**Kick-off: sealed 400 kVA distribution transformer**

Our utility customers feed villages and small works from fenced outdoor compounds that nobody visits for months. They need an oil-filled distribution transformer whose oil never meets the air. We plan 400 a year. This is a middle-priced product: purchase price counts, but so do the losses over its life.

**Electrical**
- 400 kVA, 10 kV to 400 V, 50 Hz, Yyn0, natural cooling.
- Losses at most 900 W idle and 5500 W under load at 75 °C; impedance 4 to 6 %.
- HV tests: 75 kV impulse, 35 kV for one minute.
- Survives a short circuit at the LV terminals for 0.5 s, until upstream fuses clear it.
- Voltage adjustable by two steps of 2.5 % each way, supply off, by one person without tools or opening the tank. The phases must never end up on different steps.

**Site**
- Air from -25 to 40 °C. Top oil at most 60 K above the air at full load.
- 25 years of daily load cycles without a leak.
- Oil samples can be drawn in service throughout that temperature range.
- For repair, core and windings come out with one crane.

**Size and connections**
- At most 1550 long, 900 wide and 1500 mm high over everything, and 1600 kg with oil, for the customers' trucks and plinths.
- Plinth: four M12 anchors on a 660 mm square.
- HV bushing seats to DIN 42531 (12 kV, 250 A), M12 terminals, 230 mm apart. LV seats to DIN 42530 (1 kV, 630 A), M20 terminals, 150 mm apart. The terminals may be bare.

Processes and suppliers are open. Please come back with a layout, the reasons for it, and an honest list of what still needs testing.

---

### What the ratings fix

At 400 kVA the currents are 23.1 A at 10 kV and 577 A at 400 V. With an impedance as low as 4.5 %, a short circuit draws 577 / 0.045 = 12.8 kA. I aim for 800 W of idle loss and 5000 W under load, so the tank must shed 5800 W without a fan.

The harder load case is the oil. About 349 litres swell by 0.26 litres a kelvin. If the tank is shut at 25 °C, full load on a 40 °C day brings the mean oil to about 93 °C and adds 68 x 0.26 = 18 litres. A cold stop at -25 °C takes away 13. Something must give, thousands of times.

### Where the swelling oil goes

One choice is a nitrogen cushion over rigid radiators. To take 18 litres with a pressure rise of 0.2 bar it needs about 108 litres, even before the gas warms. Over a tank plan of 0.49 m2 that is 220 mm more height, or about 1580 mm in all. The limit is 1500.

So the tank is full, and its cooling fins are also its bellows. The walls are folded from 1 mm S235 sheet: 22 hollow fins on each long side, 175 deep, and 7 on each short side, 115 deep, all 800 high. I estimate that they give 100 litres a bar, so full load means 0.18 bar at the filler. That is only 0.02 under the relief valve's lift, so fins and valve must be measured before release. Sheet of 1.2 mm would be 1.2³ = 1.7 times as stiff and reach 0.31 bar, which is past the relief valve.

The fin faces add up to 44 x 2 x 0.175 x 0.8 + 14 x 2 x 0.115 x 0.8 = 14.9 m2, or 390 W/m2. A plain tank of this size has only about 3 m2 of side wall.

The price is that the long fins' folds yield on first use. I let the leak test at 0.3 bar do that once, before filling; afterwards they should spring back. Rods across the fin tips tie them together.

### A stiff tray, a stiff rim, and a valve between

The soft walls need a firm edge. Below is a pan of 4.76 mm plate, a trough with two end plates, with five ribs and a ledge inside. Above is an angle rim. Four bent posts close the corners. Two skids carry the anchor holes, 14 mm on the 660 square.

The relief valve lifts at 0.2 bar: on its 18 mm seat that is 254 mm2 x 0.02 MPa = 5.1 N of spring. It sits on a filler pipe whose mouth is 257 mm above the cover, higher than the HV stem seals at 232, so the bushings stay flooded.

The cover is 7.94 mm plate on 40 M10 bolts. Steel strips stop it when the 6 mm gasket is squeezed to 4.5. The four LV holes are joined by a slit filled with stainless bars; otherwise magnetic steel would close round each phase and heat up.

### Core and coils

A three-limb core of 0.3 mm grain-oriented sheet has 214 cm2 of net section. With 29 LV turns each turn carries 231 / 29 = 7.96 V, which gives 1.68 T.

I choose aluminium windings. Copper would make smaller coils at a higher price, and the size and mass limits leave room for aluminium. The LV coil is foil, 460 x 0.8, at 577 / 368 = 1.6 A/mm2. Strip would be easier to lead out, but current in a foil spreads itself over the height and so keeps the axial short-circuit forces low. The HV coil is strip of 5.6 x 2.6, also at 1.6 A/mm2, with 725 turns at the middle tap.

Between LV and HV there are 10 mm with a paper barrier of 2. That gap and the coils' thickness set the impedance, about 4.7 %. Neighbouring HV coils are 16 apart, with a pressboard barrier.

Bent steel channels clamp the yokes, and M12 tie rods press the coils between them. The studs through the yokes' middle run in paper sleeves and bear on laminate washers, so they close no turn round a limb.

### Everything hangs from the cover

The core could be bolted into the tank, but then every lead must be undone through the opening before a repair. Instead four M16 hangers join the top clamps to the cover, and bushings, tap changer, core and coils lift out as one. In the tank the weight rests on wooden feet with rubber pads; pointed pins guide the feet as they come down.

Four lugs share 14 kN. Beside its eye a lug has 43 x 7.94 mm, so 3500 N straight up makes 10 MPa.

The LV leads end in flexibles of 30 copper foils, 50 x 0.2, and a wooden brace holds the copper links. That keeps heat movement and fault forces off the porcelain.

### One knob for three phases

Three rotary switches need three shaft seals, and someone will set one of them wrongly. One drum in the middle would draw the outer phases' tap leads across the cover. I choose a straight rack under the cover that carries one sprung copper bridge per phase past six studs. A pinion of 18 teeth, module 2, moves it 18.85 mm for 60 degrees of knob. The knob lifts 7 mm against a spring, and its pin drops into one of five holes. Between holes the knob stays visibly up.

Rack, guides and contact bar are phenolic laminate, because they stand between live studs and an earthed cover.

### Surges

Each HV terminal has a horn over an earthed one, about 110 mm apart and clear of the porcelain. A surge beyond the test level should arc there.

### Making 400 a year

- **Plate parts:** laser-cut and bent, with no tooling. Holes that take threads are drilled.
- **Fin walls:** a corrugating line folds the sheet and fuses the fin ends, so these need straight, equal folds.
- **Fittings:** mostly turned, from brass, steel or plastic.
- **Bushing claws:** 12 a transformer make 4800 a year, enough for a die. They get draft and a cored hole.
- **Insulation:** wound paper, die-cut pressboard, sawn densified wood.
- **Bought:** screws, nuts, washers, studs, pins, O-rings and oil.

### Order of assembly

1. Weld tank and cover, leak-test at 0.3 bar, paint.
2. Stack the lower yoke and limbs, lower the coil sets on, lace in the top yoke, clamp and press.
3. Fit bushings, tap changer and hangers to the cover, join it to the top clamps, connect the leads.
4. Dry, take up the shrinkage with the tie rods, set the hangers to the tank's measured depth, lower in and bolt down.
5. Fill under vacuum, close brim-full at 25 °C, set the horns, test.

### Check against the brief

- **Ratio and steps:** met; 725 / 29 = 25, and 18 turns a step are 2.5 %.
- **Yyn0:** not shown; with the LV line ends inside and the HV ones outside, the coils must be wound in opposite senses, which the model doesn't set yet.
- **400 kVA with natural cooling:** to be tested in a heat run.
- **Losses:** 800 and 5000 W by calculation; to be tested.
- **Impedance:** about 4.7 % by calculation; to be tested.
- **75 and 35 kV:** to be tested, the horn gap too.
- **Short circuit:** the windings warm by about 10 K in 0.5 s; the forces are to be tested.
- **Tap setting:** met; one rack, five positions, no tools. The knob still needs a lock or a plate against turning it live.
- **Top oil 60 K:** to be tested. I estimate about 60, so there is no margin. If it runs hotter, the long fins must go deeper; the width limit leaves 51 mm a side.
- **25 years without a leak:** to be tested. Fatigue of the yielded folds is not worked out, and the coldest days may bring a little reverse yield; both must be worked out before release, as must the NBR gaskets' ageing in oil at 100 °C. A fault that holds the valve wide open sets the fins further; how much they can bear is open too.
- **Sampling down to -25 °C:** to be tested. Below about -15 °C of mean oil temperature the drain no longer presses outward, and a syringe has to draw the oil against 10 x 0.26 / 100 = 0.03 bar. An O-ring round the sampling screw's stem keeps it from drawing air past the thread instead. Screw and a short hose resist about like 90 mm of 4 mm bore. If the cold oil has 1.6 Pa s and the syringe pulls 0.3 bar more than the tank, π x 0.004⁴ x 30000 / (128 x 1.6 x 0.09) = 1.3 x 10⁻⁶ m3/s, or 1.3 ml a second. The syringe must be on before the screw is slackened, and stay on until it is tight again, or the tank takes in air. Two turns are the limit: a third draws the O-ring out of its bore, and air gets past it. The screw needs a stop against that.
- **Repair with one crane:** one lift by four lugs, but not shown for slanting slings; lugs and cover must be worked out with two lugs taking all.
- **Size:** met; 1392 x 797 x 1362 mm over plate screws, fin rods and terminals, within 1550 x 900 x 1500.
- **Mass:** met; 1360 kg estimated, 1600 allowed.
- **Anchors, bushing seats, terminals:** met; 14 mm holes on the 660 square, M12 HV stems 230 apart, M20 LV stems 150 apart, seats drawn to the DIN sizes.
- **Price:** not costed.

One question must still go to the customers: the filler may be opened only with the oil at 17 to 25 °C, or the level is lost. If they can't keep to that, it needs a topping-up vessel. Opened after full load, it would also scald whoever holds the spanner. So an engraved plate on the filler pipe says to unscrew it only with the supply off, and when a thermometer in the cover's pocket reads 17 to 25 °C.

design.py (build123d, millimetres) builds the pieces and their assembly, and ends with product, the parts list, where each made piece names the folder of its shop programs. Its other words: bodies: what moves as one, the first standing still; joins: how the copies of a body hold; joints: a tree, each at 0 in the pose drawn; after: joints that move first; holds_by: the pair that keeps a setting, or hand, or load; stops: copies that meet at the end of a range; couples: gears, screws, belts and cables; springs: their two ends; order: each copy with the way it comes from, and how far; show: about six seconds of the product at work; stands: false if it is held, hung or bolted down; mounted: what a wall, door or bench holds; comes_out: pulls right out; yearly: how many are made in a year; spec: the ratings, loads, sizes and flows of such a product; tools: tool points with their payload; harnesses: wires and cables with their ends, holds and runs, cut to length; fills: oil, gas, sand, potting or vacuum in a vessel, not drawn. Part 1 of 5:

FILE: design.py
"""Hermetic oil-filled distribution transformer: 400 kVA, 10/0.4 kV, 50 Hz, Yyn0, ONAN.

x runs across the tank (HV side -x), y along it (rating plate -y).
"""

from itertools import cycle
from math import acos, atan2, cos, degrees, pi, radians, sin, sqrt, tan

from build123d import *


# ---------------------------------------------------------------- rating
HV_VOLTS, HV_AMPS, LV_VOLTS, LV_AMPS, HZ = 10000, 23.1, 400, 577, 50
LV_TURNS, FOIL_W, FOIL_T, PAPER_T, HV_TURNS, HV_STRIP, LAMINATION = 29, 460, 0.8, 0.08, 761, [5.6, 2.6], 0.3  # 725 turns at the middle tap, 18 a step
VOLTS_A_TURN = LV_VOLTS / sqrt(3) / LV_TURNS  # 1.68 T in limbs and yokes
RELIEF_BAR, COVER_BAR, WALL_BAR, FLOOR_BAR = 0.3, 0.32, 0.36, 0.41  # in a fault: the relief valve, which lifts at 0.2, is wide open; the same further down, with the oil's head

# ---------------------------------------------------------------- standard parts
HEX = {4: 7, 5: 8, 6: 10, 8: 13, 10: 16, 12: 18, 16: 24, 20: 30, 24: 36}  # across flats
HEAD = {5: 3.5, 6: 4, 8: 5.3, 10: 6.4, 12: 7.5}  # ISO 4017
NUT = {8: 6.8, 10: 8.4, 12: 10.8, 16: 14.8, 20: 18}  # ISO 4032
STIFF_NUT = {4: 4.2, 8: 7.1, 12: 11.6}  # all-metal, with prevailing torque: ISO 7719, M4 DIN 980 V
THIN_NUT = {12: 6, 16: 8, 24: 12}  # ISO 4035
WASHER = {6: (12, 6.4, 1.6), 8: (16, 8.4, 1.6), 10: (20, 10.5, 2), 12: (24, 13, 2.5), 16: (30, 17, 3), 20: (34, 21, 3)}
WASHER_T = {d: sizes[2] for d, sizes in WASHER.items()}
CLEAR = {6: 6.6, 8: 9, 10: 11, 12: 13.5, 16: 17.5, 20: 21}
SPRING_WASHER = {6: (14, 6.4, 1.5), 12: (29, 13, 3), 20: (40, 20.4, 2.25)}  # conical, pressed flat
HEAVY_WASHER, WIDE_WASHER, LARGE_WASHER, SPRING_PIN_D, SPRING_PIN_L = (25, 10.5, 4), (12, 4.3, 1), (37, 13, 3), 4, 24
COARSE = {3: 0.5, 4: 0.7, 5: 0.8, 6: 1, 8: 1.25, 10: 1.5, 12: 1.75, 16: 2, 20: 2.5}
FINE = 1.5  # pitch of the fittings' threads
RELIEF_W, RELIEF_DEPTH, RELIEF_INSIDE = 3, 1.15, 0.3  # thread reliefs, DIN 76
RELIEF_OUT = 1  # a nipple's relief stands this far out of its socket
THREAD_END = RELIEF_OUT - RELIEF_W
EDGE = 0.5  # broken edges of turned pieces
HEX_BAR, FITTING_HEX = 41.275, 40.8  # the stock, and its flats as milled for a 41 spanner
WIRE_HOLE, WIRE_HOLE_R = 2, 20  # across a hexagon's corner, for a sealing wire
POINT = tan(radians(31))  # depth of a drill's cone, over its radius

# ---------------------------------------------------------------- tank
WALL_X, WALL_Y = 217, 568  # outer faces of the walls, from the middle
SKID_L, SKID_W, SKID_H, SKID_T = 790, 80, 40, 4.76
GAUGE, ANCHOR_HOLE = 660, 14  # mounting square
ROLLER_X, ROLLER_HOLE = 372, 20
NOTCH_X, NOTCH_W, NOTCH_H, NOTCH_ANGLE = 332, 52, 13, 70
GUSSET_Y, GUSSET_W, GUSSET_H, GUSSET_TOE, GUSSET_TOP = 312, 45, 100, 35, 12
BEND_R = 5
PAN_T, PAN_H, PAN_EAR = 4.76, 146, 8  # the seam on its edge, a fillet of 4, reaches the fins' ends
PAN_TOP, FLOOR = SKID_H + PAN_H, SKID_H + PAN_T
WALL_T, FIN_GAP, FIN_H, FIN_Z, WALL_LAP = 1, 6, 800, 190, 20
FIN_W, FIN_TOP, FOLD_R = FIN_GAP + 2 * WALL_T, FIN_Z + FIN_H, 2
PINCH_FLAT, PINCH_ANGLE = 20, 15
PINCH, LIP, LIP_ANGLE = 1.4, 2, 45
LONG_FINS, LONG_PITCH, LONG_DEPTH = 22, 45, 175
SHORT_FINS, SHORT_PITCH, SHORT_DEPTH = 7, 49, 115
POST_T, POST_LONG, POST_SHORT = 3.04, 14, 52
POST_R = POST_T  # a tight bend covers the square corners of pan and rim by 1.8
FIN_ROD_D, FIN_ROD_IN, FIN_ROD_OVER = 6.35, 5, 6
POST_ROD_X, POST_ROD_D, POST_ROD_L = 170, 5, 280  # alike on all four posts
LEDGE_T, LONG_LEDGE_W, SHORT_LEDGE_W = 6.35, 25.4, 38.1  # flat bars round the inside of the pan
LEDGE_DROP, LEDGE_END = 8, 5  # clear of the seams on the walls' lower edges and in the pan's corners
LEDGE_Z = FIN_Z - WALL_LAP - LEDGE_DROP - LEDGE_T
PAN_RIBS, PAN_RIB_PITCH, PAN_RIB_T, LIMBER = 5, 215, 12.7, 14
PAN_RIB_LOW, PAN_RIB_STEP, PAN_RIB_KNEE, PAN_RIB_R = (35, 13), (90, 48), 150, 20  # half width and height: 12 clear of yoke and clamps, twice what the feet can sink
PAN_RIB_YS = [PAN_RIB_PITCH * (k - (PAN_RIBS - 1) / 2) for k in range(PAN_RIBS)]
RIM_W, RIM_H, RIM_T, RIM_CORNER_R = 34.925, 50.8, 6.35, 6
COVER_X, COVER_Y, COVER_T, COVER_TOP = 252, 603, 7.94, 1058
COVER_UNDER = COVER_TOP - COVER_T
STOP, STOP_IN = 4.5, 29.5  # square stop strip, and its inner face from the wall
GASKET_T, GASKET_W = 6, 28  # free thickness
RIM_TOP = COVER_UNDER - STOP
RIM_UNDER, RIM_FOOT = RIM_TOP - RIM_T, RIM_TOP - RIM_H
BOLT_IN, SIDE_PITCH, SIDE_LAST = 20, 89, 515
BOLT_X, BOLT_Y = WALL_X + BOLT_IN, WALL_Y + BOLT_IN
SIDE_BOLTS = [-SIDE_LAST, *(SIDE_PITCH * k for k in range(-5, 6)), SIDE_LAST]
END_BOLTS = [BOLT_X / 3 * k for k in range(-3, 4)]
BOLTS = [(s * BOLT_X, y) for s in (-1, 1) for y in SIDE_BOLTS] + [(x, s * BOLT_Y) for s in (-1, 1) for x in END_BOLTS]
STAY_T, STAY_H, STAY_NOTCH = 4.76, 110, 4  # its foot lies between two fins
STAY_Y = 6.5 * LONG_PITCH + (FIN_W + STAY_T) / 2
EARTH_X, EARTH_Z, EARTH_D, EARTH_L = -22, 82, 28, 17
EARTH_PAD_W, EARTH_PAD_H, EARTH_PAD_T = 84, 44, 3.04
DRAIN_X, DRAIN_Z, DRAIN_D, DRAIN_L, DRAIN_THREAD, DRAIN_RING_T = 143, 88, 38, 14, 22, 1.5
DRAIN_EYE_X, DRAIN_EYE_Z = 126, 116  # takes the plug's sealing wire
PLUG_TOP, SAMPLER_D, SAMPLER_UNDER, SAMPLER_TOP = 16, 24, 28, 38  # from the socket's face
PLUG_NECK_D, PLUG_NECK_BORE, PLUG_NECK_H, SAMPLER_LAND, SAMPLER_RING_Z = 20, 12.2, 10, 17, 19.5  # the neck is bored wider than the tap, and takes the screw's O-ring
PLUG_BORE, PLUG_THREAD_L, SAMPLER_THREAD, SAMPLER_END, SAMPLER_NOSE = 5, 16, 12, 3, 8
PLUG_OUT, SAMPLER_OUT = 38 * 360, 20 * 360  # degrees: off their threads and drawn clear of socket and neck
SAMPLER_FLATS, BLEED_D, CROSS_BLEED_D, BLEED_Z = 20.8, 4, 2.5, 1  # for a 21 spanner
SPOUT_D, SPOUT_L, SPOUT_ROOM = 7, 7, 17  # takes a sampling hose of 6 bore
SEAT_Z = PLUG_TOP - PLUG_THREAD_L - 3 * COARSE[SAMPLER_THREAD] - POINT * (SAMPLER_THREAD - COARSE[SAMPLER_THREAD] - PLUG_BORE) / 2
LOCATOR_X, LOCATOR_D, LOCATOR_H, LOCATOR_POINT, LOCATOR_TIP = 155, 19, 55, 18, 3
PLATE_X, PLATE_Z, PLATE_W, PLATE_H, PLATE_T, RIVET_IN, RIVET_D = 9, 924, 140, 82, 0.76, 6, 3
HOLDER_T, HOLDER_EDGE, TAB_W, TAB_PITCH, TAB_Z = 1.52, 4, 20, 100, 977
PLATE_LUG_T, PLATE_LUG_UP, PLATE_LUG_DOWN = 6.35, 14, 10
HOLDER_FOOT = PLATE_LUG_T + FIN_ROD_D - 0.7  # its lower edge is folded back, and meets the fins when it is pushed
PLATE_LUG_Y = -(WALL_Y + SHORT_DEPTH + FIN_ROD_D)

# ---------------------------------------------------------------- cover and its fittings (heights above the cover)
LUG_X, LUG_Y, LUG_T, LUG_BASE, LUG_TOP, LUG_H, LUG_R, LUG_EYE, LUG_EYE_Z = 100, 428, 7.94, 106, 72, 72, 8, 44, 40
PIPE_AT, PIPE_D, PIPE_WALL, PIPE_H = (162, -520), 42.4, 3.2, 245
SOCKET_D, SOCKET_H, SOCKET_SPIGOT, FILLER_THREAD = 44, 12, 6, 30
EYE_D, EYE_HOLE, EYE_T, EYE_FOOT, EYE_Z, EYE_ANGLE = 13, 7, 3.04, 6, 225, -100
WARNING_W, WARNING_H, WARNING_Z = 100, 60, 170  # on the filler pipe, under its seal eye
SEAL_T, SEAL_FIT = 3, 2.4  # flat gaskets, free and fitted
SEAL_STOP = 1.5  # width of the shoulder inside a fitting's gasket
VALVE_BARREL, VALVE_BORE, VALVE_ROOM, VALVE_SEAT, VALVE_TOP, VALVE_VENT = 32, 18, 26, 12, 34, 5
NIPPLE_L, SOCKET_THREAD_L = 14, 12  # a nipple's tip runs out into the wider bore below the thread
VALVE_WEB, VALVE_PORT_D, VALVE_PORT_R = (2, 6), 4.5, 6.5  # the web that guides the poppet
VALVE_PORT_ANGLES, VALVE_VENT_ANGLES = range(30, 360, 60), range(45, 360, 90)
HOOD_D, HOOD_SKIRT, HOOD_THREAD_Z, HOOD_TOP = 52, 45, 23, 42
HOOD_PIN_D, HOOD_PIN_L, HOOD_PIN_Z, HOOD_WIRE_Z = 3, 16, 27, 16
POPPET_D, POPPET_T, POPPET_STEM, POPPET_NOSE, POPPET_TOP, POPPET_LIFT = 21, 3, 6, 8, 36.5, 3
POPPET_SEAL_T, POPPET_SEAL_FIT, POPPET_FOOT, POPPET_GUIDE = 2, 1.7, -2, 6.2
VALVE_SPRING = {"wire": 0.9, "outer": 12, "active_coils": 6, "free_length": 24.5, "fitted_length": VALVE_TOP - VALVE_SEAT - POPPET_SEAL_FIT - POPPET_T}
LEVEL_AT, BOSS_D, BOSS_NECK, BOSS_STEP, BOSS_H, LEVEL_THREAD = (157, -417), 53, 51, 40, 59, 36
GAUGE_D, GAUGE_FLANGE, GAUGE_TOP, GAUGE_WELL, GAUGE_FLOOR, DOME_SEAT = 63, 14, 25, 22, 12, 15
GAUGE_GUIDE, GAUGE_PORT_D, GAUGE_PORT_R = 4.3, 4, 8
DOME_D, DOME_BORE, DOME_WALL, DOME_TOP = 33, 24, 3, 47
THIN_SEAL_T, THIN_SEAL_FIT = 2, 1.6
FLAG_D, FLAG_H, FLOAT_ROD_D, FLOAT_ROD_L, FLOAT_D, FLOAT_H, FLOAT_RISE = 18, 12, 4, 111, 32, 40, 20
FLOAT_UP, FLOAT_THREAD_L = 6, 54  # from the rod's lower end
POCKET_AT, POCKET_THREAD, POCKET_PITCH, POCKET_H, POCKET_D, POCKET_BORE, POCKET_L = (162, 520), 33.25, 2.309, 34, 19, 14, 120  # G1
POCKET_NECK, POCKET_DEPTH = 14, 112
POCKET_CAP_DEPTH, POCKET_CAP_ROOF, POCKET_CAP_RELIEF = 16, 4, 5  # turned by the fingers
HANGER_BOSS_D, HANGER_BOSS_H, HANGER_THREAD_L, HANGER_IN = 28, 36, 28, 24

# ---------------------------------------------------------------- HV bushing, DIN 42531 12 kV 250 A (heights above the cover)
HV_X, HV_PITCH, HV_HOLE, HV_STUD_CIRCLE, HV_STUD_L = -133, 230, 74, 123, 55
HV_YS = [-HV_PITCH, 0, HV_PITCH]
HV_STUD_ANGLES = [45, 135, 225, 315]
HV_GASKET_D, HV_GASKET_T, HV_GASKET_FIT = 96, 6, 4.8  # under 2 kN on each claw
HV_TAIL_R, HV_TAIL_Z, HV_BORE_R, HV_LEDGE = 35, -50, 22, 208
HV_FOOT_R, HV_FOOT_TOP, HV_BODY_R, HV_SHED_R, HV_NECK_R, HV_TOP = 51, 21, 36.5, 67, 17, 232
HV_SHED_LOW, HV_SHED_HIGH, HV_LIP = 82, 182, 3.5
STEM_SEAL_T, STEM_SEAL_FIT, CUSHION_T = 5, 4, 2
HV_CAP_R, HV_CAP_Z, HV_CAP_TOP, HV_CAP_FLAT, HV_CAP_SPOT, HV_CAP_BORE = 20.5, 227, 257, 18.5, 16, 12.5
HV_STEM_TOP, HV_STEM_FOOT, HV_COLLAR_D, HV_COLLAR_H, HV_SOCKET, HV_SOCKET_D = 304, 176, 25, 8, 18, 8.1
HV_COLLAR_FLATS, HV_RECESS_R, HV_RECESS_FLATS, HV_RECESS_H = 19, 13.5, 21, 12  # the porcelain keeps the stem from turning
VENT_Z, VENT_L, VENT_DEPTH = 243, 9.5, 1  # a flat on the stem, above its seal
HV_ROD_D, HV_ROD_Z, HV_SLEEVE_D, HV_SLEEVE_Z = 7.94, -72, 16, -55
RING_D, RING_BORE, RING_EAR, RING_T, RING_Z = 138, 107, 13, 7.94, 30  # the bore passes a foot that is fired 4% large
CLAW_D, CLAW_SKIRT_D, CLAW_UNDER = 26, 20, 12  # DIN 42538 pressure piece
CLAW_TOE, CLAW_TOE_W, CLAW_PLAY, CLAW_DRAFT, CLAW_ROOT_R, CLAW_CORE, CLAW_HOLE = 43, 22, 2, 2.5, 1.5, 8.5, 10.5
HORN_D, HORN_Z, HORN_ROOT, HORN_REACH, HORN_DROOP, HORN_TIP, HORN_R, HORN_THREAD_L = 7.94, 243, 9, 117, 58, 53, 12, 22
LOW_HORN_LEG, LOW_HORN_H, LOW_HORN_HOOK, LOW_HORN_TAIL, LOW_HORN_SWING = 56, 88, 9.5, 16, 35

# ---------------------------------------------------------------- LV bushing, DIN 42530 1 kV 630 A (heights above the cover)
LV_X, LV_PITCH, LV_HOLE = 130, 150, 45
SLIT_W = 7.94  # joins the holes, so that no ring of magnetic steel closes round one phase
LV_YS = [LV_PITCH * (k - 1.5) for k in range(4)]  # c, b, a, neutral
LV_FOOT_R, LV_FOOT_TOP, LV_BODY_R, LV_WAIST_R, LV_SHED_R, LV_SHED_Z, LV_CROWN_R, LV_TOP = 31, 15, 26.5, 21.5, 35, 43, 23, 60
LV_BORE_R, LV_SPIGOT_R, LV_SPIGOT_Z, LV_LOWER_H = 11, 21.5, -20, 28
LV_CAP_R, LV_CAP_TOP, LV_CAP_BORE, LV_STEM_TOP = 17.5, 88, 20.5, 168
LV_COLLAR_D, LV_COLLAR_H, LV_COLLAR_FLATS, LV_STEM_FOOT = 37, 14, 30, -88
LV_RECESS_D, LV_RECESS_FLATS, LV_RECESS_H = 39, 31, 12  # the lower porcelain keeps the stem from turning
LV_LOWER_R, LV_LOWER_FLATS = 35, 58  # and two strips under the cover keep the porcelain from turning
KEY_STRIP_T, KEY_STRIP_H, KEY_STRIP_L, KEY_STRIP_GAP = 6.35, 12.7, 510, 60
LV_LOWER_TOP = -COVER_T - CUSHION_T
LV_COLLAR_TOP = LV_LOWER_TOP - LV_LOWER_H - CUSHION_T
TAB_TOP = COVER_TOP + LV_COLLAR_TOP - LV_COLLAR_H

# ---------------------------------------------------------------- core and clamps
LIMB_PITCH, WINDOW_H, CORE_Z = 352, 530, 505
LIMB_YS = [-LIMB_PITCH, 0, LIMB_PITCH]
PACKETS = [(170, 45), (160, 73), (140, 106), (120, 128), (90, 151), (60, 165)]  # strip width, stack over it
STEP_LAPS = [0, 5, -5]  # the joints step by these from sheet to sheet; in the solid stacks they step from packet to packet
YOKE_H, STACK = PACKETS[0][0], PACKETS[-1][1]
YOKE_OFF = (WINDOW_H + YOKE_H) / 2
PAD_T, PAD_L, PAD_H = 2, 130, 80  # one on each joint
BAND_T, BAND_W, LIMB_BAND_ZS, YOKE_BAND_PITCH = 0.5, 25, [-200, 0, 200], 120
CLAMP_L, CLAMP_H, CLAMP_W, CLAMP_T, CLAMP_R = 980, 100, 55, 6.35, 9
CLAMP_X, CLAMP_IN, CLAMP_OUT = STACK / 2 + PAD_T, YOKE_OFF - CLAMP_H / 2, YOKE_OFF + CLAMP_H / 2
CLAMP_TOP, CLAMP_FOOT = CORE_Z + CLAMP_OUT, CORE_Z - CLAMP_OUT
FLANGE_X = 115  # line of the holes in the clamps' flanges
CROSS_Y, CROSS_L, TIE_X, TIE_Y, TIE_L, TIE_SLEEVE_D, SLEEVE_BORE = 470, 240, 120, LIMB_PITCH / 2, 660, 19, 12.2
CENTRE_PITCH, CORE_HOLE, CENTRE_SLEEVE_D, CENTRE_SLEEVE_L, INSULATING_WASHER = 44, 17, 16, 185, (38, 16.5, 3)  # the centre studs touch neither core nor clamps, and so close no turn round a limb
TAKE_UP = 6  # the tie rods can draw the top clamps down this far as the coils dry
HANGER_Y, HANGER_L = 442, 170  # 30 of oil to the outermost tap leads
RIB_OFF, RIB_SNIPE, RIB_BACK, RIB_T = 30, 10, 5, 4.76  # a clamp's ribs stand this far beside its loaded holes
TOP_RIB_YS, BOTTOM_RIB_YS = ([s * y for s in (-1, 1) for y in (TIE_Y - RIB_OFF, TIE_Y + RIB_OFF, outer - RIB_OFF)] for outer in (HANGER_Y, GAUGE / 2))
FOOT_L, FOOT_W, FOOT_SINK, FOOT_SINK_D, FOOT_HOLE, FOOT_FUNNEL = 370, 80, 14, 32, LOCATOR_D + 2, 40
FOOT_GAP, FOOT_PAD_X, FOOT_PAD_T, FOOT_PAD_FIT = 6, 50, 10, 8
FOOT_Z, FOOT_PAD_SINK = FLOOR + FOOT_GAP, FOOT_PAD_FIT - FOOT_GAP
FOOT_H, SADDLE_Z = CLAMP_FOOT - FOOT_Z, CORE_Z - YOKE_OFF - YOKE_H / 2 - FOOT_Z
STRIP_X, STRIP_Y, STRIP_W, STRIP_T = PACKETS[-2][1] / 2, -320, 25, 0.3
TOP_CLAMP_HOLES, BOTTOM_CLAMP_HOLES = [(HANGER_Y, CLEAR[16]), (STRIP_Y, CLEAR[8])], [(GAUGE / 2, CLEAR[12])]  # in the outer flange, each way from the middle
STRAP_W, STRAP_T, STRAP_TAIL = 32, 1.9, 12  # 40 mm2 beside its holes: 12.8 kA for 0.5 s

# ---------------------------------------------------------------- coils
COIL_H, END_RING_H = 500, 10
COIL_Z, WOUND_H = CORE_Z - COIL_H / 2, COIL_H - 2 * END_RING_H
FOIL_EDGE = (COIL_H - FOIL_W) / 2  # end ring and paper margin
TUBE_R, LV_IN, LV_OUT, BARRIER_IN, BARRIER_OUT, HV_IN, HV_OUT = 91, 93, 123, 127, 129, 133, 168  # the tube passes the banded limb with 2.5 a side
STRETCH = 16  # the LV bars and their pads lie under and over the foil, and draw all that is wound on them out to an oval toward +x
STICK_W, STICKS, DUCT, DUCT_ARC = 10, 8, 4, 36
WEDGE_W, WEDGE_T, EDGE_WEDGE_T, WEDGE_NOSE = 20, 7.4, 4.9, 60  # the nose is cut at this angle
LV_DUCT_R, HV_DUCT_R = (LV_IN + LV_OUT) / 2, (HV_IN + HV_OUT) / 2
RING_SLOT_W, RING_SLOT_ARC, RING_GAP, LEAD_GAP = 8, 32, 54, 80
LV_SLOTS, HV_SLOTS = range(1, STICKS), range(1 - STICKS // 2, STICKS // 2)  # none where a ring is open
LV_RING_IN, LV_RING_OUT = LV_IN + 1, LV_OUT - 1
BULGE, BULGE_ARC = 13, 66  # where the leads run up under the outer wrap
BLOCK_X, BLOCK_L, BLOCK_Y, BLOCK_W, BLOCK_H = 117, 60, 65, 40, CLAMP_IN - COIL_H / 2
SHIELD_W, SHIELD_L, BOARD_T, PHASE_BARRIER_W, BARRIER_TAB = 160, 178, 3, 200, 40
BAR_W, BAR_T, BAR_R, BAR_END, BAR_HOLE_PITCH = 50, 7.94, 12, 20, 40  # DIN 43673 bar end
START_RUN_Z, START_TOP, FINISH_RUN_Z = 789, 895, 770
COIL_BAR_W, BAR_EDGE_R, BAR_PAD_T, BAR_PAD_LEG = 50.8, 3, 0.5, 4.4  # round-edged busbar, and the pressboard between it and the next turn
START_X = LV_IN + FOIL_T
FINISH_X = START_X + BAR_T + 2 * BAR_PAD_T + (LV_TURNS - 1) * (FOIL_T + PAPER_T) + PAPER_T
LINK_X, LINK_T = 160, 6.35
NEUTRAL_X, NEUTRAL_W, NEUTRAL_TOP = 183, 40, 812
START_PATH = [(START_X + BAR_T / 2, FOIL_EDGE), (START_X + BAR_T / 2, START_RUN_Z - COIL_Z), (LINK_X - BAR_T / 2, START_RUN_Z - COIL_Z), (LINK_X - BAR_T / 2, START_TOP - COIL_Z)]
FINISH_PATH = [(FINISH_X + BAR_T / 2, FOIL_EDGE), (FINISH_X + BAR_T / 2, FINISH_RUN_Z - COIL_Z), (NEUTRAL_X, FINISH_RUN_Z - COIL_Z), (NEUTRAL_X, NEUTRAL_TOP - COIL_Z)]
FLEX_FOILS, FLEX_FOIL_T, FLEX_R, FLEX_TIP, FLEX_LOOP_X, FLEX_LOOP_Z = 30, 0.2, 8, 22, 198, 968
FLEX_T = FLEX_FOILS * FLEX_FOIL_T
LINK_BOLT_ZS = [START_TOP - BAR_END - BAR_HOLE_PITCH, START_TOP - BAR_END]
BRACE_L, BRACE_W, BRACE_H, BRACE_PITCH = 600, 60, 40, 260
BRACE_X, BRACE_YS, BRACE_Z = LINK_X - BRACE_W / 2, [-BRACE_PITCH, 0, BRACE_PITCH], CLAMP_TOP + BRACE_H / 2
LEAD_D, LINE_LEAD_Y, STAR_LEAD_Y, STAR_KNEE_Y, STAR_X = 6, 80, 8, 30, -170
SUPPORT_L, SUPPORT_W, SUPPORT_H, SUPPORT_HOLE = 90, 40, 32, TIE_SLEEVE_D + 0.5
STAR_Z = CORE_Z - CLAMP_IN + SUPPORT_H + LEAD_D / 2
CLEAT_X, CLEAT_T, CLEAT_H, CLEAT_L, CLEAT_STUD_Y, CLEAT_STUD_L, CLEAT_BOLT_Y, SPACER_D = -173, 15, 30, 920, 120, 115, 438, 25
CLEAT_Z, CLEAT_GROOVE_D, SPACER_BORE = CORE_Z + YOKE_OFF, 7.938, 11.2
SPACER_L = -CLEAT_X - CLEAT_T - CLAMP_X - CLAMP_T

# ---------------------------------------------------------------- tap changer
KNOB_AT, KNOB_D, KNOB_TOP, KNOB_CAP_TOP, KNOB_LIFT, FLUTES, FLUTE_D = (20, 122), 58, 44, 55, 7, 8, 14
KNOB_SPIGOT_D, KNOB_SPIGOT_H, KNOB_SPRING_Z, KNOB_SPRING_BORE, STOP_WASHER_D, STOP_WASHER_T = 40, 8, 28, 16, 20, 1.9
CAP_PLAY, CAP_SCREW, CAP_SCREW_L, CAP_SCREW_KEY, CAP_GROOVE_W = 0.2, 3, 10, 1.5, 3.2
CAP_SCREW_Z, CAP_GROOVE_D = KNOB_TOP + KNOB_SPIGOT_H / 2, KNOB_D - 2 * CAP_SCREW_L
GLAND_D, GLAND_TOP, GLAND_THREAD, GLAND_FOOT, INDEX_R, PIN_D, INDEX_OUT = 66, 14, 24, -26, 20, 6, 6
GLAND_FLAT, INDEX_HOLE, INDEX_MOUTH, INDEX_DEPTH, TICK_W, TICK_L, TICK_DEPTH = 10.5, 6.6, 10, 8, 1.6, 5, 0.5
SHAFT_D, SHAFT_PLAY, SHAFT_COLLAR, SHAFT_SQUARE, SQUARE_Z, SHAFT_TOP, O_RING_ZS = 12, 0.06, 15.8, 9, 18, 46, (-12, 2)
SQUARE_PLAY, SQUARE_ROUND, SQUARE_KEY, END_FLOAT, SHAFT_THREAD_L = 0.1, 11.5, 2.5, 0.2, 11
O_GROOVE, CLIP_GROOVE = (9.1, 2.5), (9, 1.15)  # diameter, width
KNOB_SPRING = {"wire": 1.4, "outer": 15, "active_coils": 4, "free_length": 23, "fitted_length": SHAFT_TOP - KNOB_SPRING_Z}
FLUTE_R = (KNOB_D + FLUTE_D) / 2 - 3
KNOB_CAP_ROOF, KNOB_ROOM, KNOB_WEB_Z = 2.5, STOP_WASHER_D + 1, SQUARE_Z + 0.5
MODULE, TEETH, BACKLASH, PINION_W, HUB_D, HUB_H = 2, 18, 0.2, 16, 25, 12
TAP_STEP, TAPS = 60, 5
PITCH_R = MODULE * TEETH / 2
STUD_PITCH = PITCH_R * radians(TAP_STEP)
TAP_TURN, TAP_TRAVEL = TAP_STEP * (TAPS - 1) / 2, STUD_PITCH * (TAPS - 1) / 2
TAP_OFFSETS = [STUD_PITCH * (k - TAPS / 2) for k in range(TAPS + 1)]
TAP_YS = [y + off for y in LIMB_YS for off in TAP_OFFSETS]
LINE_YS = [-LIMB_PITCH + LINE_LEAD_Y, -LINE_LEAD_Y, LIMB_PITCH - LINE_LEAD_Y]
RACK_Z, RACK_L, RACK_W, RACK_H, RACK_R, RACK_GAPS, RACK_PLAY = 1000, 980, 25, 20, 3.2, 19, 0.15
RACK_X = KNOB_AT[0] - PITCH_R + MODULE - RACK_W / 2
HUB_TOP = RACK_Z + PINION_W / 2 + HUB_H - COVER_TOP
BRIDGE_L, BRIDGE_H, BRIDGE_T, BRIDGE_OUT, BRIDGE_BEVEL, BRIDGE_SPRING_L = 27, 12, 8, 2, 1, 11
BRIDGE_SPRING = {"wire": 1, "outer": 8, "active_coils": 4, "free_length": 15, "fitted_length": BRIDGE_SPRING_L}
SPRING_SEAT_D, SPRING_SEAT_DEPTH = 8.5, BRIDGE_T - BRIDGE_OUT + BRIDGE_SPRING_L
CONTACT_X = RACK_X - RACK_W / 2 - BRIDGE_OUT
TAP_HEAD_D, TAP_HEAD_H, TAP_SHANK_D, TAP_SHANK_L, TAP_CUP_D, TAP_CUP_L = 12, 4, 8, 26, 4.2, 10
CONTACT_BAR_L, CONTACT_BAR_H, CONTACT_BAR_T = 910, 54, 12
CONTACT_BAR_X = CONTACT_X - TAP_HEAD_H
GUIDE_YS, GUIDE_W, GUIDE_T, GUIDE_UP, GUIDE_SCREW_Z, GUIDE_BOLT_Z, GUIDE_BOLT_PITCH = [-440, -176, 176, 440], 44, 16, 44, 18, 35, 22
GUIDE_X, GUIDE_LUG_T, GUIDE_LUG_H, GUIDE_THREAD_L = CONTACT_BAR_X + GUIDE_W / 2, 6.35, 24, 19
STOP_PIN_YS = [GUIDE_YS[1] + s * (GUIDE_T / 2 + TAP_TRAVEL + PIN_D / 2) for s in (-1, 1)]
STOP_PIN_L, INDEX_PIN_L, PIN_SWELL = 30, 20, 0.08
PIN_SEAT_L = INDEX_PIN_L - INDEX_OUT

UP = (Align.CENTER, Align.CENTER, Align.MIN)
DOWN = (Align.CENTER, Align.CENTER, Align.MAX)


# ================================================================ shared features
def tube(outer, bore, height):
    with BuildPart() as part:
        with BuildSketch():
            Circle(outer / 2)
            Circle(bore / 2, mode=Mode.SUBTRACT)
        extrude(amount=height)
    return part.part


def outline(plane, corners):
    """A closed sketch through corners: (u, v), rounded (u, v, radius) or bevelled (u, v, size, chamfer)."""
    with BuildSketch(plane) as sketch:
        with BuildLine():
            Polyline(*[c[:2] for c in corners], close=True)
        make_face()
        for u, v, size, *bevelled in (c for c in corners if len(c) > 2):
            (chamfer if bevelled else fillet)(sketch.vertices().sort_by_distance((u, v, 0))[0], size)
    return sketch.sketch


def bent(plane, middle, thickness, radius):
    """The section of a sheet whose middle line turns through right angles."""
    points = [Vector(*p) for p in middle]
    ways = [(b - a).normalized() for a, b in zip(points, points[1:])]
    lefts = [Vector(-w.Y, w.X) * thickness / 2 for w in ways]
    sides = []
    for s in (1, -1):
        side = [tuple(points[0] + lefts[0] * s)[:2]]
        for k in range(1, len(ways)):
            corner = points[k] + (lefts[k - 1] + lefts[k]) * s
            inside = ways[k - 1].cross(ways[k]).Z * s > 0
            side.append((corner.X, corner.Y, radius if inside else radius + thickness))
        sides.append([*side, tuple(points[-1] + lefts[-1] * s)[:2]])
    return outline(plane, sides[0] + sides[1][::-1])


def turned(corners):
    with BuildPart() as part:
        revolve(outline(Plane.XZ, corners), Axis.Z)
    return part.part


def nipple(d, foot, shoulder):
    """Corners of a fine thread that ends in a relief at its socket's face, z = 0; the land above it centres a gasket."""
    r = d / 2
    return [(r, foot, 1.2, chamfer), (r, THREAD_END), (r - RELIEF_DEPTH, THREAD_END), (r - RELIEF_DEPTH, RELIEF_OUT), (r, RELIEF_OUT), (r, shoulder)]


def stopped_nipple(d):
    """The same with a shoulder that lands on the socket's face, inside the gasket, and limits its squeeze to 20%."""
    r = d / 2
    return [(r, -NIPPLE_L, 1.2, chamfer), (r, -RELIEF_W), (r - RELIEF_DEPTH, -RELIEF_W), (r - RELIEF_DEPTH, 0), (r + SEAL_STOP, 0), (r + SEAL_STOP, SEAL_FIT)]


def drilled(d, depth):
    """The room of a blind hole under z = 0, with the drill's point."""
    return turned([(0, 0), (d / 2, 0), (d / 2, -depth), (0, -depth - POINT * d / 2)])


def tapped(d, length):
    """The room of a blind thread under z = 0, drilled three pitches deeper."""
    core, depth = (d - COARSE[d]) / 2, length + 3 * COARSE[d]
    return turned([(0, 0), (d / 2, 0), (d / 2, -length), (core, -length), (core, -depth), (0, -depth - POINT * core)])


def coil_spring(wire, outer, fitted_length, **_):
    return tube(outer, outer - 2 * wire, fitted_length)


def hexagon(flats, z0, z1):
    """A hexagon with both ends chamfered at 30 degrees."""
    r, out = flats / 2 - 0.1, 0.6 * flats
    drop = (out - r) * tan(radians(30))
    with BuildPart() as part:
        with BuildSketch(Plane.XY.offset(z0)):
            RegularPolygon(flats / 2, 6, major_radius=False)
        extrude(amount=z1 - z0)
        revolve(outline(Plane.XZ, [(0, z0), (r, z0), (out, z0 + drop), (out, z1 - drop), (r, z1), (0, z1)]), Axis.Z, mode=Mode.INTERSECT)
    return part.part


def wired_hexagon(z0, z1):
    with BuildPart() as part:
        add(hexagon(FITTING_HEX, z0, z1))
        with Locations(Plane.XZ), Locations((WIRE_HOLE_R, (z0 + z1) / 2)):
            Hole(WIRE_HOLE / 2)
    return part.part


def polar(radius, angle):
    return radius * cos(radians(angle)), radius * sin(radians(angle))


def sector(inner, outer, middle, arc):
    a, b = middle - arc / 2, middle + arc / 2
    with BuildSketch() as sketch:
        with BuildLine():
            for radius in (inner, outer):
                ThreePointArc(polar(radius, a), polar(radius, middle), polar(radius, b))
            for angle in (a, b):
                Line(polar(inner, angle), polar(outer, angle))
        make_face()
    return sketch.sketch


# ================================================================ bought parts
def make_bolt(d, length):
    with BuildPart() as part:
        add(hexagon(HEX[d], 0, HEAD[d]))
        Cylinder(d / 2, length, align=DOWN)
        chamfer(part.edges().group_by(Axis.Z)[0], 0.6)
    return part.part


def make_nut(d, heights=NUT):
    with BuildPart() as part:
        add(hexagon(HEX[d], 0, heights[d]))
        Hole(d / 2)
    return part.part


def make_stiff_nut(d):
    height = STIFF_NUT[d]
    with BuildPart() as part:
        add(hexagon(HEX[d], 0, 0.8 * height))
        with Locations((0, 0, height)):
            Cone(0.48 * HEX[d], 0.42 * HEX[d], 0.2 * height, align=DOWN)
        Hole(d / 2)
    return part.part


def make_washer(d):
    return tube(*WASHER[d])


def make_stud(d, length):
    with BuildPart() as part:
        Cylinder(d / 2, length, align=DOWN)
        chamfer(part.edges().filter_by(GeomType.CIRCLE), 0.6)
    return part.part


def make_weld_stud(d, length):
    """ISO 13918 PD, with the collar that the arc leaves."""
    r = d / 2
    return turned([(0, 0), (r - 0.6, 0), (r, -0.6), (r, 3 - length), (r + 1.5, 2 - length), (r + 1.5, -length), (0, -length)])


def make_set_screw():
    with BuildPart() as part:
        Cylinder(CAP_SCREW / 2, CAP_SCREW_L, align=DOWN)
        chamfer(part.edges().group_by(Axis.Z)[0], 0.35)
        with BuildSketch():
            RegularPolygon(CAP_SCREW_KEY / 2, 6, major_radius=False)
        extrude(amount=-1.3 * CAP_SCREW, mode=Mode.SUBTRACT)
    return part.part


def make_grooved_pin(length, start):
    """Three grooves run over half its length, from start."""
    with BuildPart() as part:
        Cylinder(PIN_D / 2, length, align=UP)
        with Locations((0, 0, start)):
            Cylinder((PIN_D + PIN_SWELL) / 2, length / 2, align=UP)
        ends = part.edges().filter_by(GeomType.CIRCLE).sort_by(Axis.Z)
        chamfer([ends[0], ends[-1]], 0.6)
        with BuildSketch(Plane.XY.offset(start)):
            with PolarLocations(PIN_D / 2, 3):
                RegularPolygon(EDGE, 4)
        extrude(amount=length / 2, mode=Mode.SUBTRACT)
    return part.part


def make_spring_pin(d, length):
    """ISO 8752."""
    with BuildPart() as part:
        Cylinder(d / 2, length, align=DOWN)
        chamfer(part.edges().filter_by(GeomType.CIRCLE), 0.1 * d)
        Hole(0.3 * d)
        with Locations((0, -d / 2)):
            Box(0.12 * d, d, length, align=DOWN, mode=Mode.SUBTRACT)
    return part.part


def make_rivet():
    grip, r, head = PLATE_T + HOLDER_T, RIVET_D / 2, 2.6
    return turned([(0, 1.8), (head, 1.8, 1.7), (head, 0), (r, 0), (r, -grip), (head, -grip), (head, -grip - 1.8, 1.7), (0, -grip - 1.8)])


def make_o_ring():
    with BuildPart() as part:
        Torus(5.4, 0.9)
    return part.part


def make_shaft_clip():
    with BuildPart() as part:
        add(tube(18.5, 9, 1.1))
        Box(10, 7.6, 4, align=(Align.MIN, Align.CENTER, Align.CENTER), mode=Mode.SUBTRACT)
    return part.part


# ================================================================ tank
def make_skid():
    y, z = (SKID_W - SKID_T) / 2, SKID_H - SKID_T / 2
    with BuildPart() as part:
        extrude(bent(Plane.YZ, [(-y, 0), (-y, z), (y, z), (y, 0)], SKID_T, BEND_R), SKID_L / 2, both=True)
        with BuildSketch(Plane.XZ):
            with GridLocations(2 * NOTCH_X, 0, 2, 1):
                Trapezoid(NOTCH_W, NOTCH_H, NOTCH_ANGLE, align=(Align.CENTER, Align.MIN))
        extrude(amount=SKID_W, both=True, mode=Mode.SUBTRACT)
        with GridLocations(GAUGE, 0, 2, 1):
            Hole(ANCHOR_HOLE / 2)
        with GridLocations(2 * ROLLER_X, 0, 2, 1):
            Hole(ROLLER_HOLE / 2)
    return part.part


def make_skid_gusset():
    with BuildPart() as part:  # its top lies behind the fins
        extrude(outline(Plane.XZ, [(0, 0), (GUSSET_W, 0), (GUSSET_W, GUSSET_TOE), (GUSSET_TOP, GUSSET_H), (0, GUSSET_H)]), SKID_T / 2, both=True)
    return part.part


def make_trough():
    x, z = WALL_X + PAN_T / 2, PAN_T / 2
    with BuildPart() as part:
        extrude(bent(Plane.XZ, [(-x, PAN_H), (-x, z), (x, z), (x, PAN_H)], PAN_T, BEND_R), WALL_Y, both=True)
    return part.part


def make_pan_end():
    with BuildPart() as part:
        with BuildSketch():
            Rectangle(2 * (WALL_X + PAN_EAR), PAN_H, align=(Align.CENTER, Align.MIN))
        extrude(amount=PAN_T)
    return part.part


def make_drain_end():
    with BuildPart() as part:
        add(make_pan_end())
        with Locations((DRAIN_X, DRAIN_Z - SKID_H)):
            Hole(DRAIN_D / 2 - 3.8)
    return part.part


def make_long_ledge():
    """Carries the wall's thrust to the ribs. It goes in once the wall's lower edge is welded to the pan, from inside and in one run."""
    with BuildPart() as part:
        Box(LONG_LEDGE_W, 2 * (WALL_Y - LEDGE_END), LEDGE_T, align=UP)
    return part.part


def make_short_ledge():
    with BuildPart() as part:
        Box(2 * (WALL_X - LONG_LEDGE_W), SHORT_LEDGE_W, LEDGE_T, align=UP)
    return part.part


def make_pan_rib():
    """Ties the pan's sides to its floor; oil drains through its cut corners."""
    top = LEDGE_Z - FLOOR
    half = [(WALL_X - LIMBER, 0), (WALL_X, LIMBER), (WALL_X, top), (WALL_X - LONG_LEDGE_W, top),
            (PAN_RIB_KNEE, PAN_RIB_STEP[1], PAN_RIB_R), (*PAN_RIB_STEP, PAN_RIB_R), (*PAN_RIB_LOW, PAN_RIB_R)]
    with BuildPart() as part:
        extrude(outline(Plane.XZ, [*half, *((-x, *rest) for x, *rest in half[::-1])]), PAN_RIB_T / 2, both=True)
    return part.part


def fold(depth, inset):
    """What a fin's outer face (inset 0) or its oil side (inset WALL_T) encloses: round at root and nose. At both ends the two sheets meet without a gap, and their edges are fused."""
    w, root, nose, foot, shut = FIN_W / 2 - inset, FOLD_R + inset, FOLD_R + WALL_T - inset, FIN_W, WALL_T - inset
    end = FIN_H / 2
    crease, lip = end - PINCH_FLAT, end - LIP - inset * tan(radians(LIP_ANGLE / 2))
    section = [(foot, -inset - WALL_T), (foot, -inset), (w, -inset, root), (w, depth - inset, nose)]
    pinched = [(foot, crease - (foot - w + PINCH) / tan(radians(PINCH_ANGLE))), (w - PINCH, crease), (w - PINCH, lip - (w - PINCH - shut) / tan(radians(LIP_ANGLE))), (shut, lip)]
    if shut:
        pinched += [(shut, end), (0, end)]
    side = [*((x, -z) for x, z in pinched[::-1]), *pinched]
    with BuildPart() as part:
        extrude(outline(Plane.XY, [*section, *((-x, *rest) for x, *rest in section[::-1])]), end, both=True)
        extrude(outline(Plane.XZ, [*side, *((-x, z) for x, z in side[-2:0:-1])]), depth, both=True, mode=Mode.INTERSECT)
    return part.part


def corrugated_wall(half, fins, pitch, depth):
    """Hollow fins toward +y, open to the oil. They are the tank's bellows, and give 100 litres a bar; the oil swells 0.26 litres a kelvin.

    The tank's leak test, with air at 0.3 bar, takes the long fins' folds past yield once and leaves them set 1 a side, before the oil goes in.
    From then on they spring back: the tank is shut at 25 C with no pressure at the filler, and the wall sees -0.06 bar at -25 C,
    0.24 at full load on a 40 C day (93 C of mean oil temperature), and 0.26 when the relief valve lifts (101 C).
    """
    with BuildPart() as part:
        Box(2 * (half - POST_R), WALL_T, FIN_H + 2 * WALL_LAP, align=(Align.CENTER, Align.MAX, Align.CENTER))
        with GridLocations(pitch, 0, fins, 1):
            add(fold(depth, 0))
            add(fold(depth, WALL_T), mode=Mode.SUBTRACT)
    return part.part


def make_long_wall():
    return corrugated_wall(WALL_Y, LONG_FINS, LONG_PITCH, LONG_DEPTH)


def make_short_wall():
    return corrugated_wall(WALL_X, SHORT_FINS, SHORT_PITCH, SHORT_DEPTH)


def make_corner_post():
    """Welded all round: to both walls, to the pan's edge and to the rim's foot."""
    m = POST_T / 2
    with BuildPart() as part:
        extrude(bent(Plane.XY, [(m, -POST_LONG), (m, m), (-POST_SHORT, m)], POST_T, POST_R), (RIM_FOOT - PAN_TOP) / 2, both=True)
    return part.part


def make_post_rod():
    with BuildPart() as part:
        Cylinder(POST_ROD_D / 2, POST_ROD_L)
    return part.part


def fin_rod(fins, pitch):
    with BuildPart() as part:
        Cylinder(FIN_ROD_D / 2, (fins - 1) * pitch + 2 * FIN_ROD_OVER)
    return part.part


def make_long_fin_rod():
    return fin_rod(LONG_FINS, LONG_PITCH)


def make_short_fin_rod():
    return fin_rod(SHORT_FINS, SHORT_PITCH)


def rim_angle(half, holes):
    with BuildPart() as part:
        extrude(outline(Plane.YZ, [(0, 0), (0, -RIM_H), (RIM_T, -RIM_H), (RIM_T, -RIM_T), (RIM_W, -RIM_T), (RIM_W, 0)]), half, both=True)
        with Locations(*[(x, BOLT_IN) for x in holes]):
            Hole(CLEAR[10] / 2)
    return part.part


def make_long_rim():
    return rim_angle(WALL_Y, SIDE_BOLTS)


def make_short_rim():
    with BuildPart() as part:
        add(rim_angle(WALL_X + RIM_W, END_BOLTS))
        with BuildSketch(Plane.XY.offset(-RIM_T)):  # the leg is coped where the long rim meets it
            with GridLocations(2 * (WALL_X + RIM_T + RIM_W), 0, 2, 1):
                Rectangle(2 * RIM_W, RIM_W)
        extrude(amount=-RIM_H, mode=Mode.SUBTRACT)
        fillet(part.edges().filter_by(Axis.Z).filter_by_position(Axis.Y, RIM_T - EDGE, RIM_T + EDGE), RIM_CORNER_R)
    return part.part


def make_long_stop():
    with BuildPart() as part:
        Box(STOP, 2 * (WALL_Y + STOP_IN), STOP, align=UP)
    return part.part


def make_short_stop():
    with BuildPart() as part:
        Box(2 * (WALL_X + STOP_IN + STOP), STOP, STOP, align=UP)
    return part.part


def make_rim_stay():
    leg, notch = RIM_H - RIM_T, RIM_T + STAY_NOTCH
    with BuildPart() as part:
        extrude(outline(Plane.XZ, [(RIM_T, 0), (RIM_T, STAY_NOTCH - leg), (notch, STAY_NOTCH - leg), (notch, -STAY_H), (RIM_W, -STAY_H, 2), (RIM_W, 0)]), STAY_T / 2, both=True)
    return part.part


def make_earth_pad():
    with BuildPart() as part:
        with BuildSketch():
            RectangleRounded(EARTH_PAD_W, EARTH_PAD_H, 2)
        extrude(amount=EARTH_PAD_T)
    return part.part


def make_earth_boss():
    r, bore = EARTH_D / 2, 12 / 2
    return turned([(bore, 0), (r, 0), (r, EARTH_L, 1, chamfer), (bore, EARTH_L, EDGE, chamfer)])


def make_drain_socket():
    r, bore = DRAIN_D / 2, DRAIN_THREAD / 2
    return turned([(bore, -PAN_T), (r - 4, -PAN_T, EDGE, chamfer), (r - 4, 0), (r, 0), (r, DRAIN_L, 1.5, chamfer), (bore, DRAIN_L, 0.2, chamfer)])


def make_drain_plug():
    """Taken out, it drains the tank; the sampling screw seats on the edge of its bore."""
    with BuildPart() as part:
        add(turned([(0, -NIPPLE_L), *nipple(DRAIN_THREAD, -NIPPLE_L, DRAIN_RING_T), (0, DRAIN_RING_T)]))
        add(wired_hexagon(DRAIN_RING_T, PLUG_TOP))
        with Locations((0, 0, PLUG_TOP)):
            add(tube(PLUG_NECK_D, PLUG_NECK_BORE, PLUG_NECK_H))
            add(tapped(SAMPLER_THREAD, PLUG_THREAD_L), mode=Mode.SUBTRACT)
        with Locations((0, 0, PLUG_TOP + PLUG_NECK_H)):  # leads the O-ring in
            Cone(PLUG_NECK_BORE / 2, PLUG_NECK_BORE / 2 + 0.7, 2, align=DOWN, mode=Mode.SUBTRACT)
        Hole(PLUG_BORE / 2)
    return part.part


def make_sampling_screw():
    """Slackened two turns, it lets oil past its cone and out through the spout that is sunk in its head. The oil presses here with 0.09 bar at 20 C, and still runs at -15.

    Colder oil is drawn with a syringe, put on before the screw is slackened; the O-ring keeps air from coming in past the thread.
    """
    head, r, nose, tip = SAMPLER_D / 2, SAMPLER_THREAD / 2, SAMPLER_NOSE / 2, PLUG_BORE / 2 - 1
    neck, relief = r - 0.75 * COARSE[SAMPLER_THREAD], SAMPLER_LAND - RELIEF_W
    with BuildPart() as part:
        add(turned([(0, SEAT_Z - 1), (nose, SEAT_Z - 1, nose - tip, chamfer), (nose, SAMPLER_END), (r, SAMPLER_END, 1.2, chamfer), (r, relief), (neck, relief), (neck, SAMPLER_LAND), (r, SAMPLER_LAND), (r, SAMPLER_UNDER),
                    (head, SAMPLER_UNDER, EDGE, chamfer), (head, SAMPLER_TOP, 1.5, chamfer), (0, SAMPLER_TOP)]))
        with Locations((0, 0, SAMPLER_TOP)):
            add(drilled(BLEED_D, SAMPLER_TOP - BLEED_Z + 2), mode=Mode.SUBTRACT)
            with GridLocations(0, SAMPLER_FLATS + head, 1, 2):
                Box(SAMPLER_D, head, SAMPLER_TOP - SAMPLER_UNDER, align=DOWN, mode=Mode.SUBTRACT)
        with Locations((0, 0, SAMPLER_TOP - SPOUT_L)):
            add(tube(SPOUT_ROOM, SPOUT_D, SPOUT_L), mode=Mode.SUBTRACT)
        with Locations((0, 0, SAMPLER_RING_Z - O_GROOVE[1] / 2)):  # O-ring, squeezed 14%
            add(tube(SAMPLER_D, *O_GROOVE), mode=Mode.SUBTRACT)
        with Locations(Plane.XZ), Locations((0, BLEED_Z)):
            Hole(CROSS_BLEED_D / 2)
    return part.part


def make_locator_pin():
    r = LOCATOR_D / 2
    return turned([(0, 0), (r, 0), (r, LOCATOR_H - LOCATOR_POINT), (LOCATOR_TIP / 2, LOCATOR_H), (0, LOCATOR_H)])


def make_plate_lug():
    with BuildPart() as part:
        with BuildSketch():
            with Locations((0, (PLATE_LUG_UP - PLATE_LUG_DOWN) / 2)):
                RectangleRounded(TAB_W, PLATE_LUG_UP + PLATE_LUG_DOWN, 2)
        extrude(amount=PLATE_LUG_T)
        Hole(6 / 2)
    return part.part

def make_plate_holder():
    tab, width, half, m = TAB_Z - PLATE_Z, PLATE_W + 2 * HOLDER_EDGE, PLATE_H / 2 + HOLDER_EDGE, HOLDER_T / 2
    with BuildPart() as part:
        extrude(bent(Plane.YZ, [(half / 2, m), (m - half, m), (m - half, -HOLDER_FOOT)], HOLDER_T, 1.5), width / 2, both=True)
        with BuildSketch():
            RectangleRounded(width, half, 2, align=(Align.CENTER, Align.MIN))
            with GridLocations(TAB_PITCH, 0, 2, 1):
                RectangleRounded(TAB_W, tab + 9, 2, align=(Align.CENTER, Align.MIN))
        extrude(amount=HOLDER_T)
        with Locations((0, tab)), GridLocations(TAB_PITCH, 0, 2, 1):
            Hole(CLEAR[6] / 2)
        with GridLocations(PLATE_W - 2 * RIVET_IN, PLATE_H - 2 * RIVET_IN, 2, 2):
            Hole(RIVET_D / 2 + 0.2)  # with room for the paint
    return part.part


def make_rating_plate():
    with BuildPart() as part:
        with BuildSketch():
            RectangleRounded(PLATE_W, PLATE_H, 2)
        extrude(amount=PLATE_T)
        with GridLocations(PLATE_W - 2 * RIVET_IN, PLATE_H - 2 * RIVET_IN, 2, 2):
            Hole(RIVET_D / 2 + 0.05)
    return part.part


# ================================================================ cover and fittings
def make_cover():
    with BuildPart() as part:
        with BuildSketch():
            RectangleRounded(2 * COVER_X, 2 * COVER_Y, 2)
            for places, d in [
                (BOLTS, CLEAR[10]),
                ([(HV_X, y) for y in HV_YS], HV_HOLE),  # DIN 42531 tank hole
                ([(LV_X, y) for y in LV_YS], LV_HOLE),  # DIN 42530 tank hole
                ([PIPE_AT], PIPE_D - 2 * PIPE_WALL),
                ([LEVEL_AT], LEVEL_THREAD + 2),
                ([POCKET_AT], POCKET_D + 0.5),
                ([KNOB_AT], GLAND_THREAD + 0.5),
            ]:
                with Locations(*places):
                    Circle(d / 2, mode=Mode.SUBTRACT)
            with Locations((KNOB_AT[0], KNOB_AT[1] + GLAND_FLAT + 0.2)):  # a flat keys the tap changer's gland
                Rectangle(GLAND_THREAD, GLAND_FLAT, align=(Align.CENTER, Align.MIN))
            with Locations((LV_X, 0)):
                Rectangle(SLIT_W, LV_YS[-1] - LV_YS[0], mode=Mode.SUBTRACT)
        extrude(amount=COVER_T)
    return part.part


def make_slit_bar():
    """Non-magnetic; welded into the cover from both sides and dressed flush."""
    with BuildPart() as part:
        Box(SLIT_W, LV_PITCH - LV_HOLE, COVER_T, align=UP)
    return part.part


def make_key_strip():
    """Stitched on along its outer side only, so that its inner corner stays clear for the porcelains."""
    with BuildPart() as part:
        Box(KEY_STRIP_T, KEY_STRIP_L, KEY_STRIP_H, align=DOWN)
    return part.part


def make_cover_gasket():
    with BuildPart() as part:
        with BuildSketch():
            RectangleRounded(2 * (WALL_X + GASKET_W), 2 * (WALL_Y + GASKET_W), 3)
            RectangleRounded(2 * WALL_X, 2 * WALL_Y, 3, mode=Mode.SUBTRACT)
            with Locations(*BOLTS):
                Circle(CLEAR[10] / 2, mode=Mode.SUBTRACT)
        extrude(amount=GASKET_T)
    return part.part


def make_lifting_lug():
    with BuildPart() as part:
        extrude(outline(Plane.XY, [(-LUG_BASE / 2, 0), (LUG_BASE / 2, 0), (LUG_TOP / 2, LUG_H, LUG_R), (-LUG_TOP / 2, LUG_H, LUG_R)]), LUG_T / 2, both=True)
        with Locations((0, LUG_EYE_Z)):
            Hole(LUG_EYE / 2)
    return part.part


def make_hanger_boss():
    r, bore, core = HANGER_BOSS_D / 2, 16 / 2, (16 - COARSE[16]) / 2
    return turned([(bore, 0, EDGE, chamfer), (r, 0, 2), (r, HANGER_BOSS_H), (core, HANGER_BOSS_H), (core, HANGER_THREAD_L), (bore, HANGER_THREAD_L)])


def make_bonding_strap():
    """Bridges the gasket under one cover bolt"""
    top, under, out = STRAP_T / 2, RIM_UNDER - COVER_TOP - STRAP_T / 2, COVER_Y - BOLT_Y + 3
    with BuildPart() as part:
        extrude(bent(Plane.YZ, [(-STRAP_TAIL, top), (out, top), (out, under), (-STRAP_TAIL, under)], STRAP_T, 2), STRAP_W / 2, both=True)
        Hole(CLEAR[10] / 2)
    return part.part


def make_filler_pipe():
    """Brim-full and shut with the oil at 25 C. Opened as cool as 17 C, it still holds the oil above the cover."""
    return tube(PIPE_D, PIPE_D - 2 * PIPE_WALL, PIPE_H)
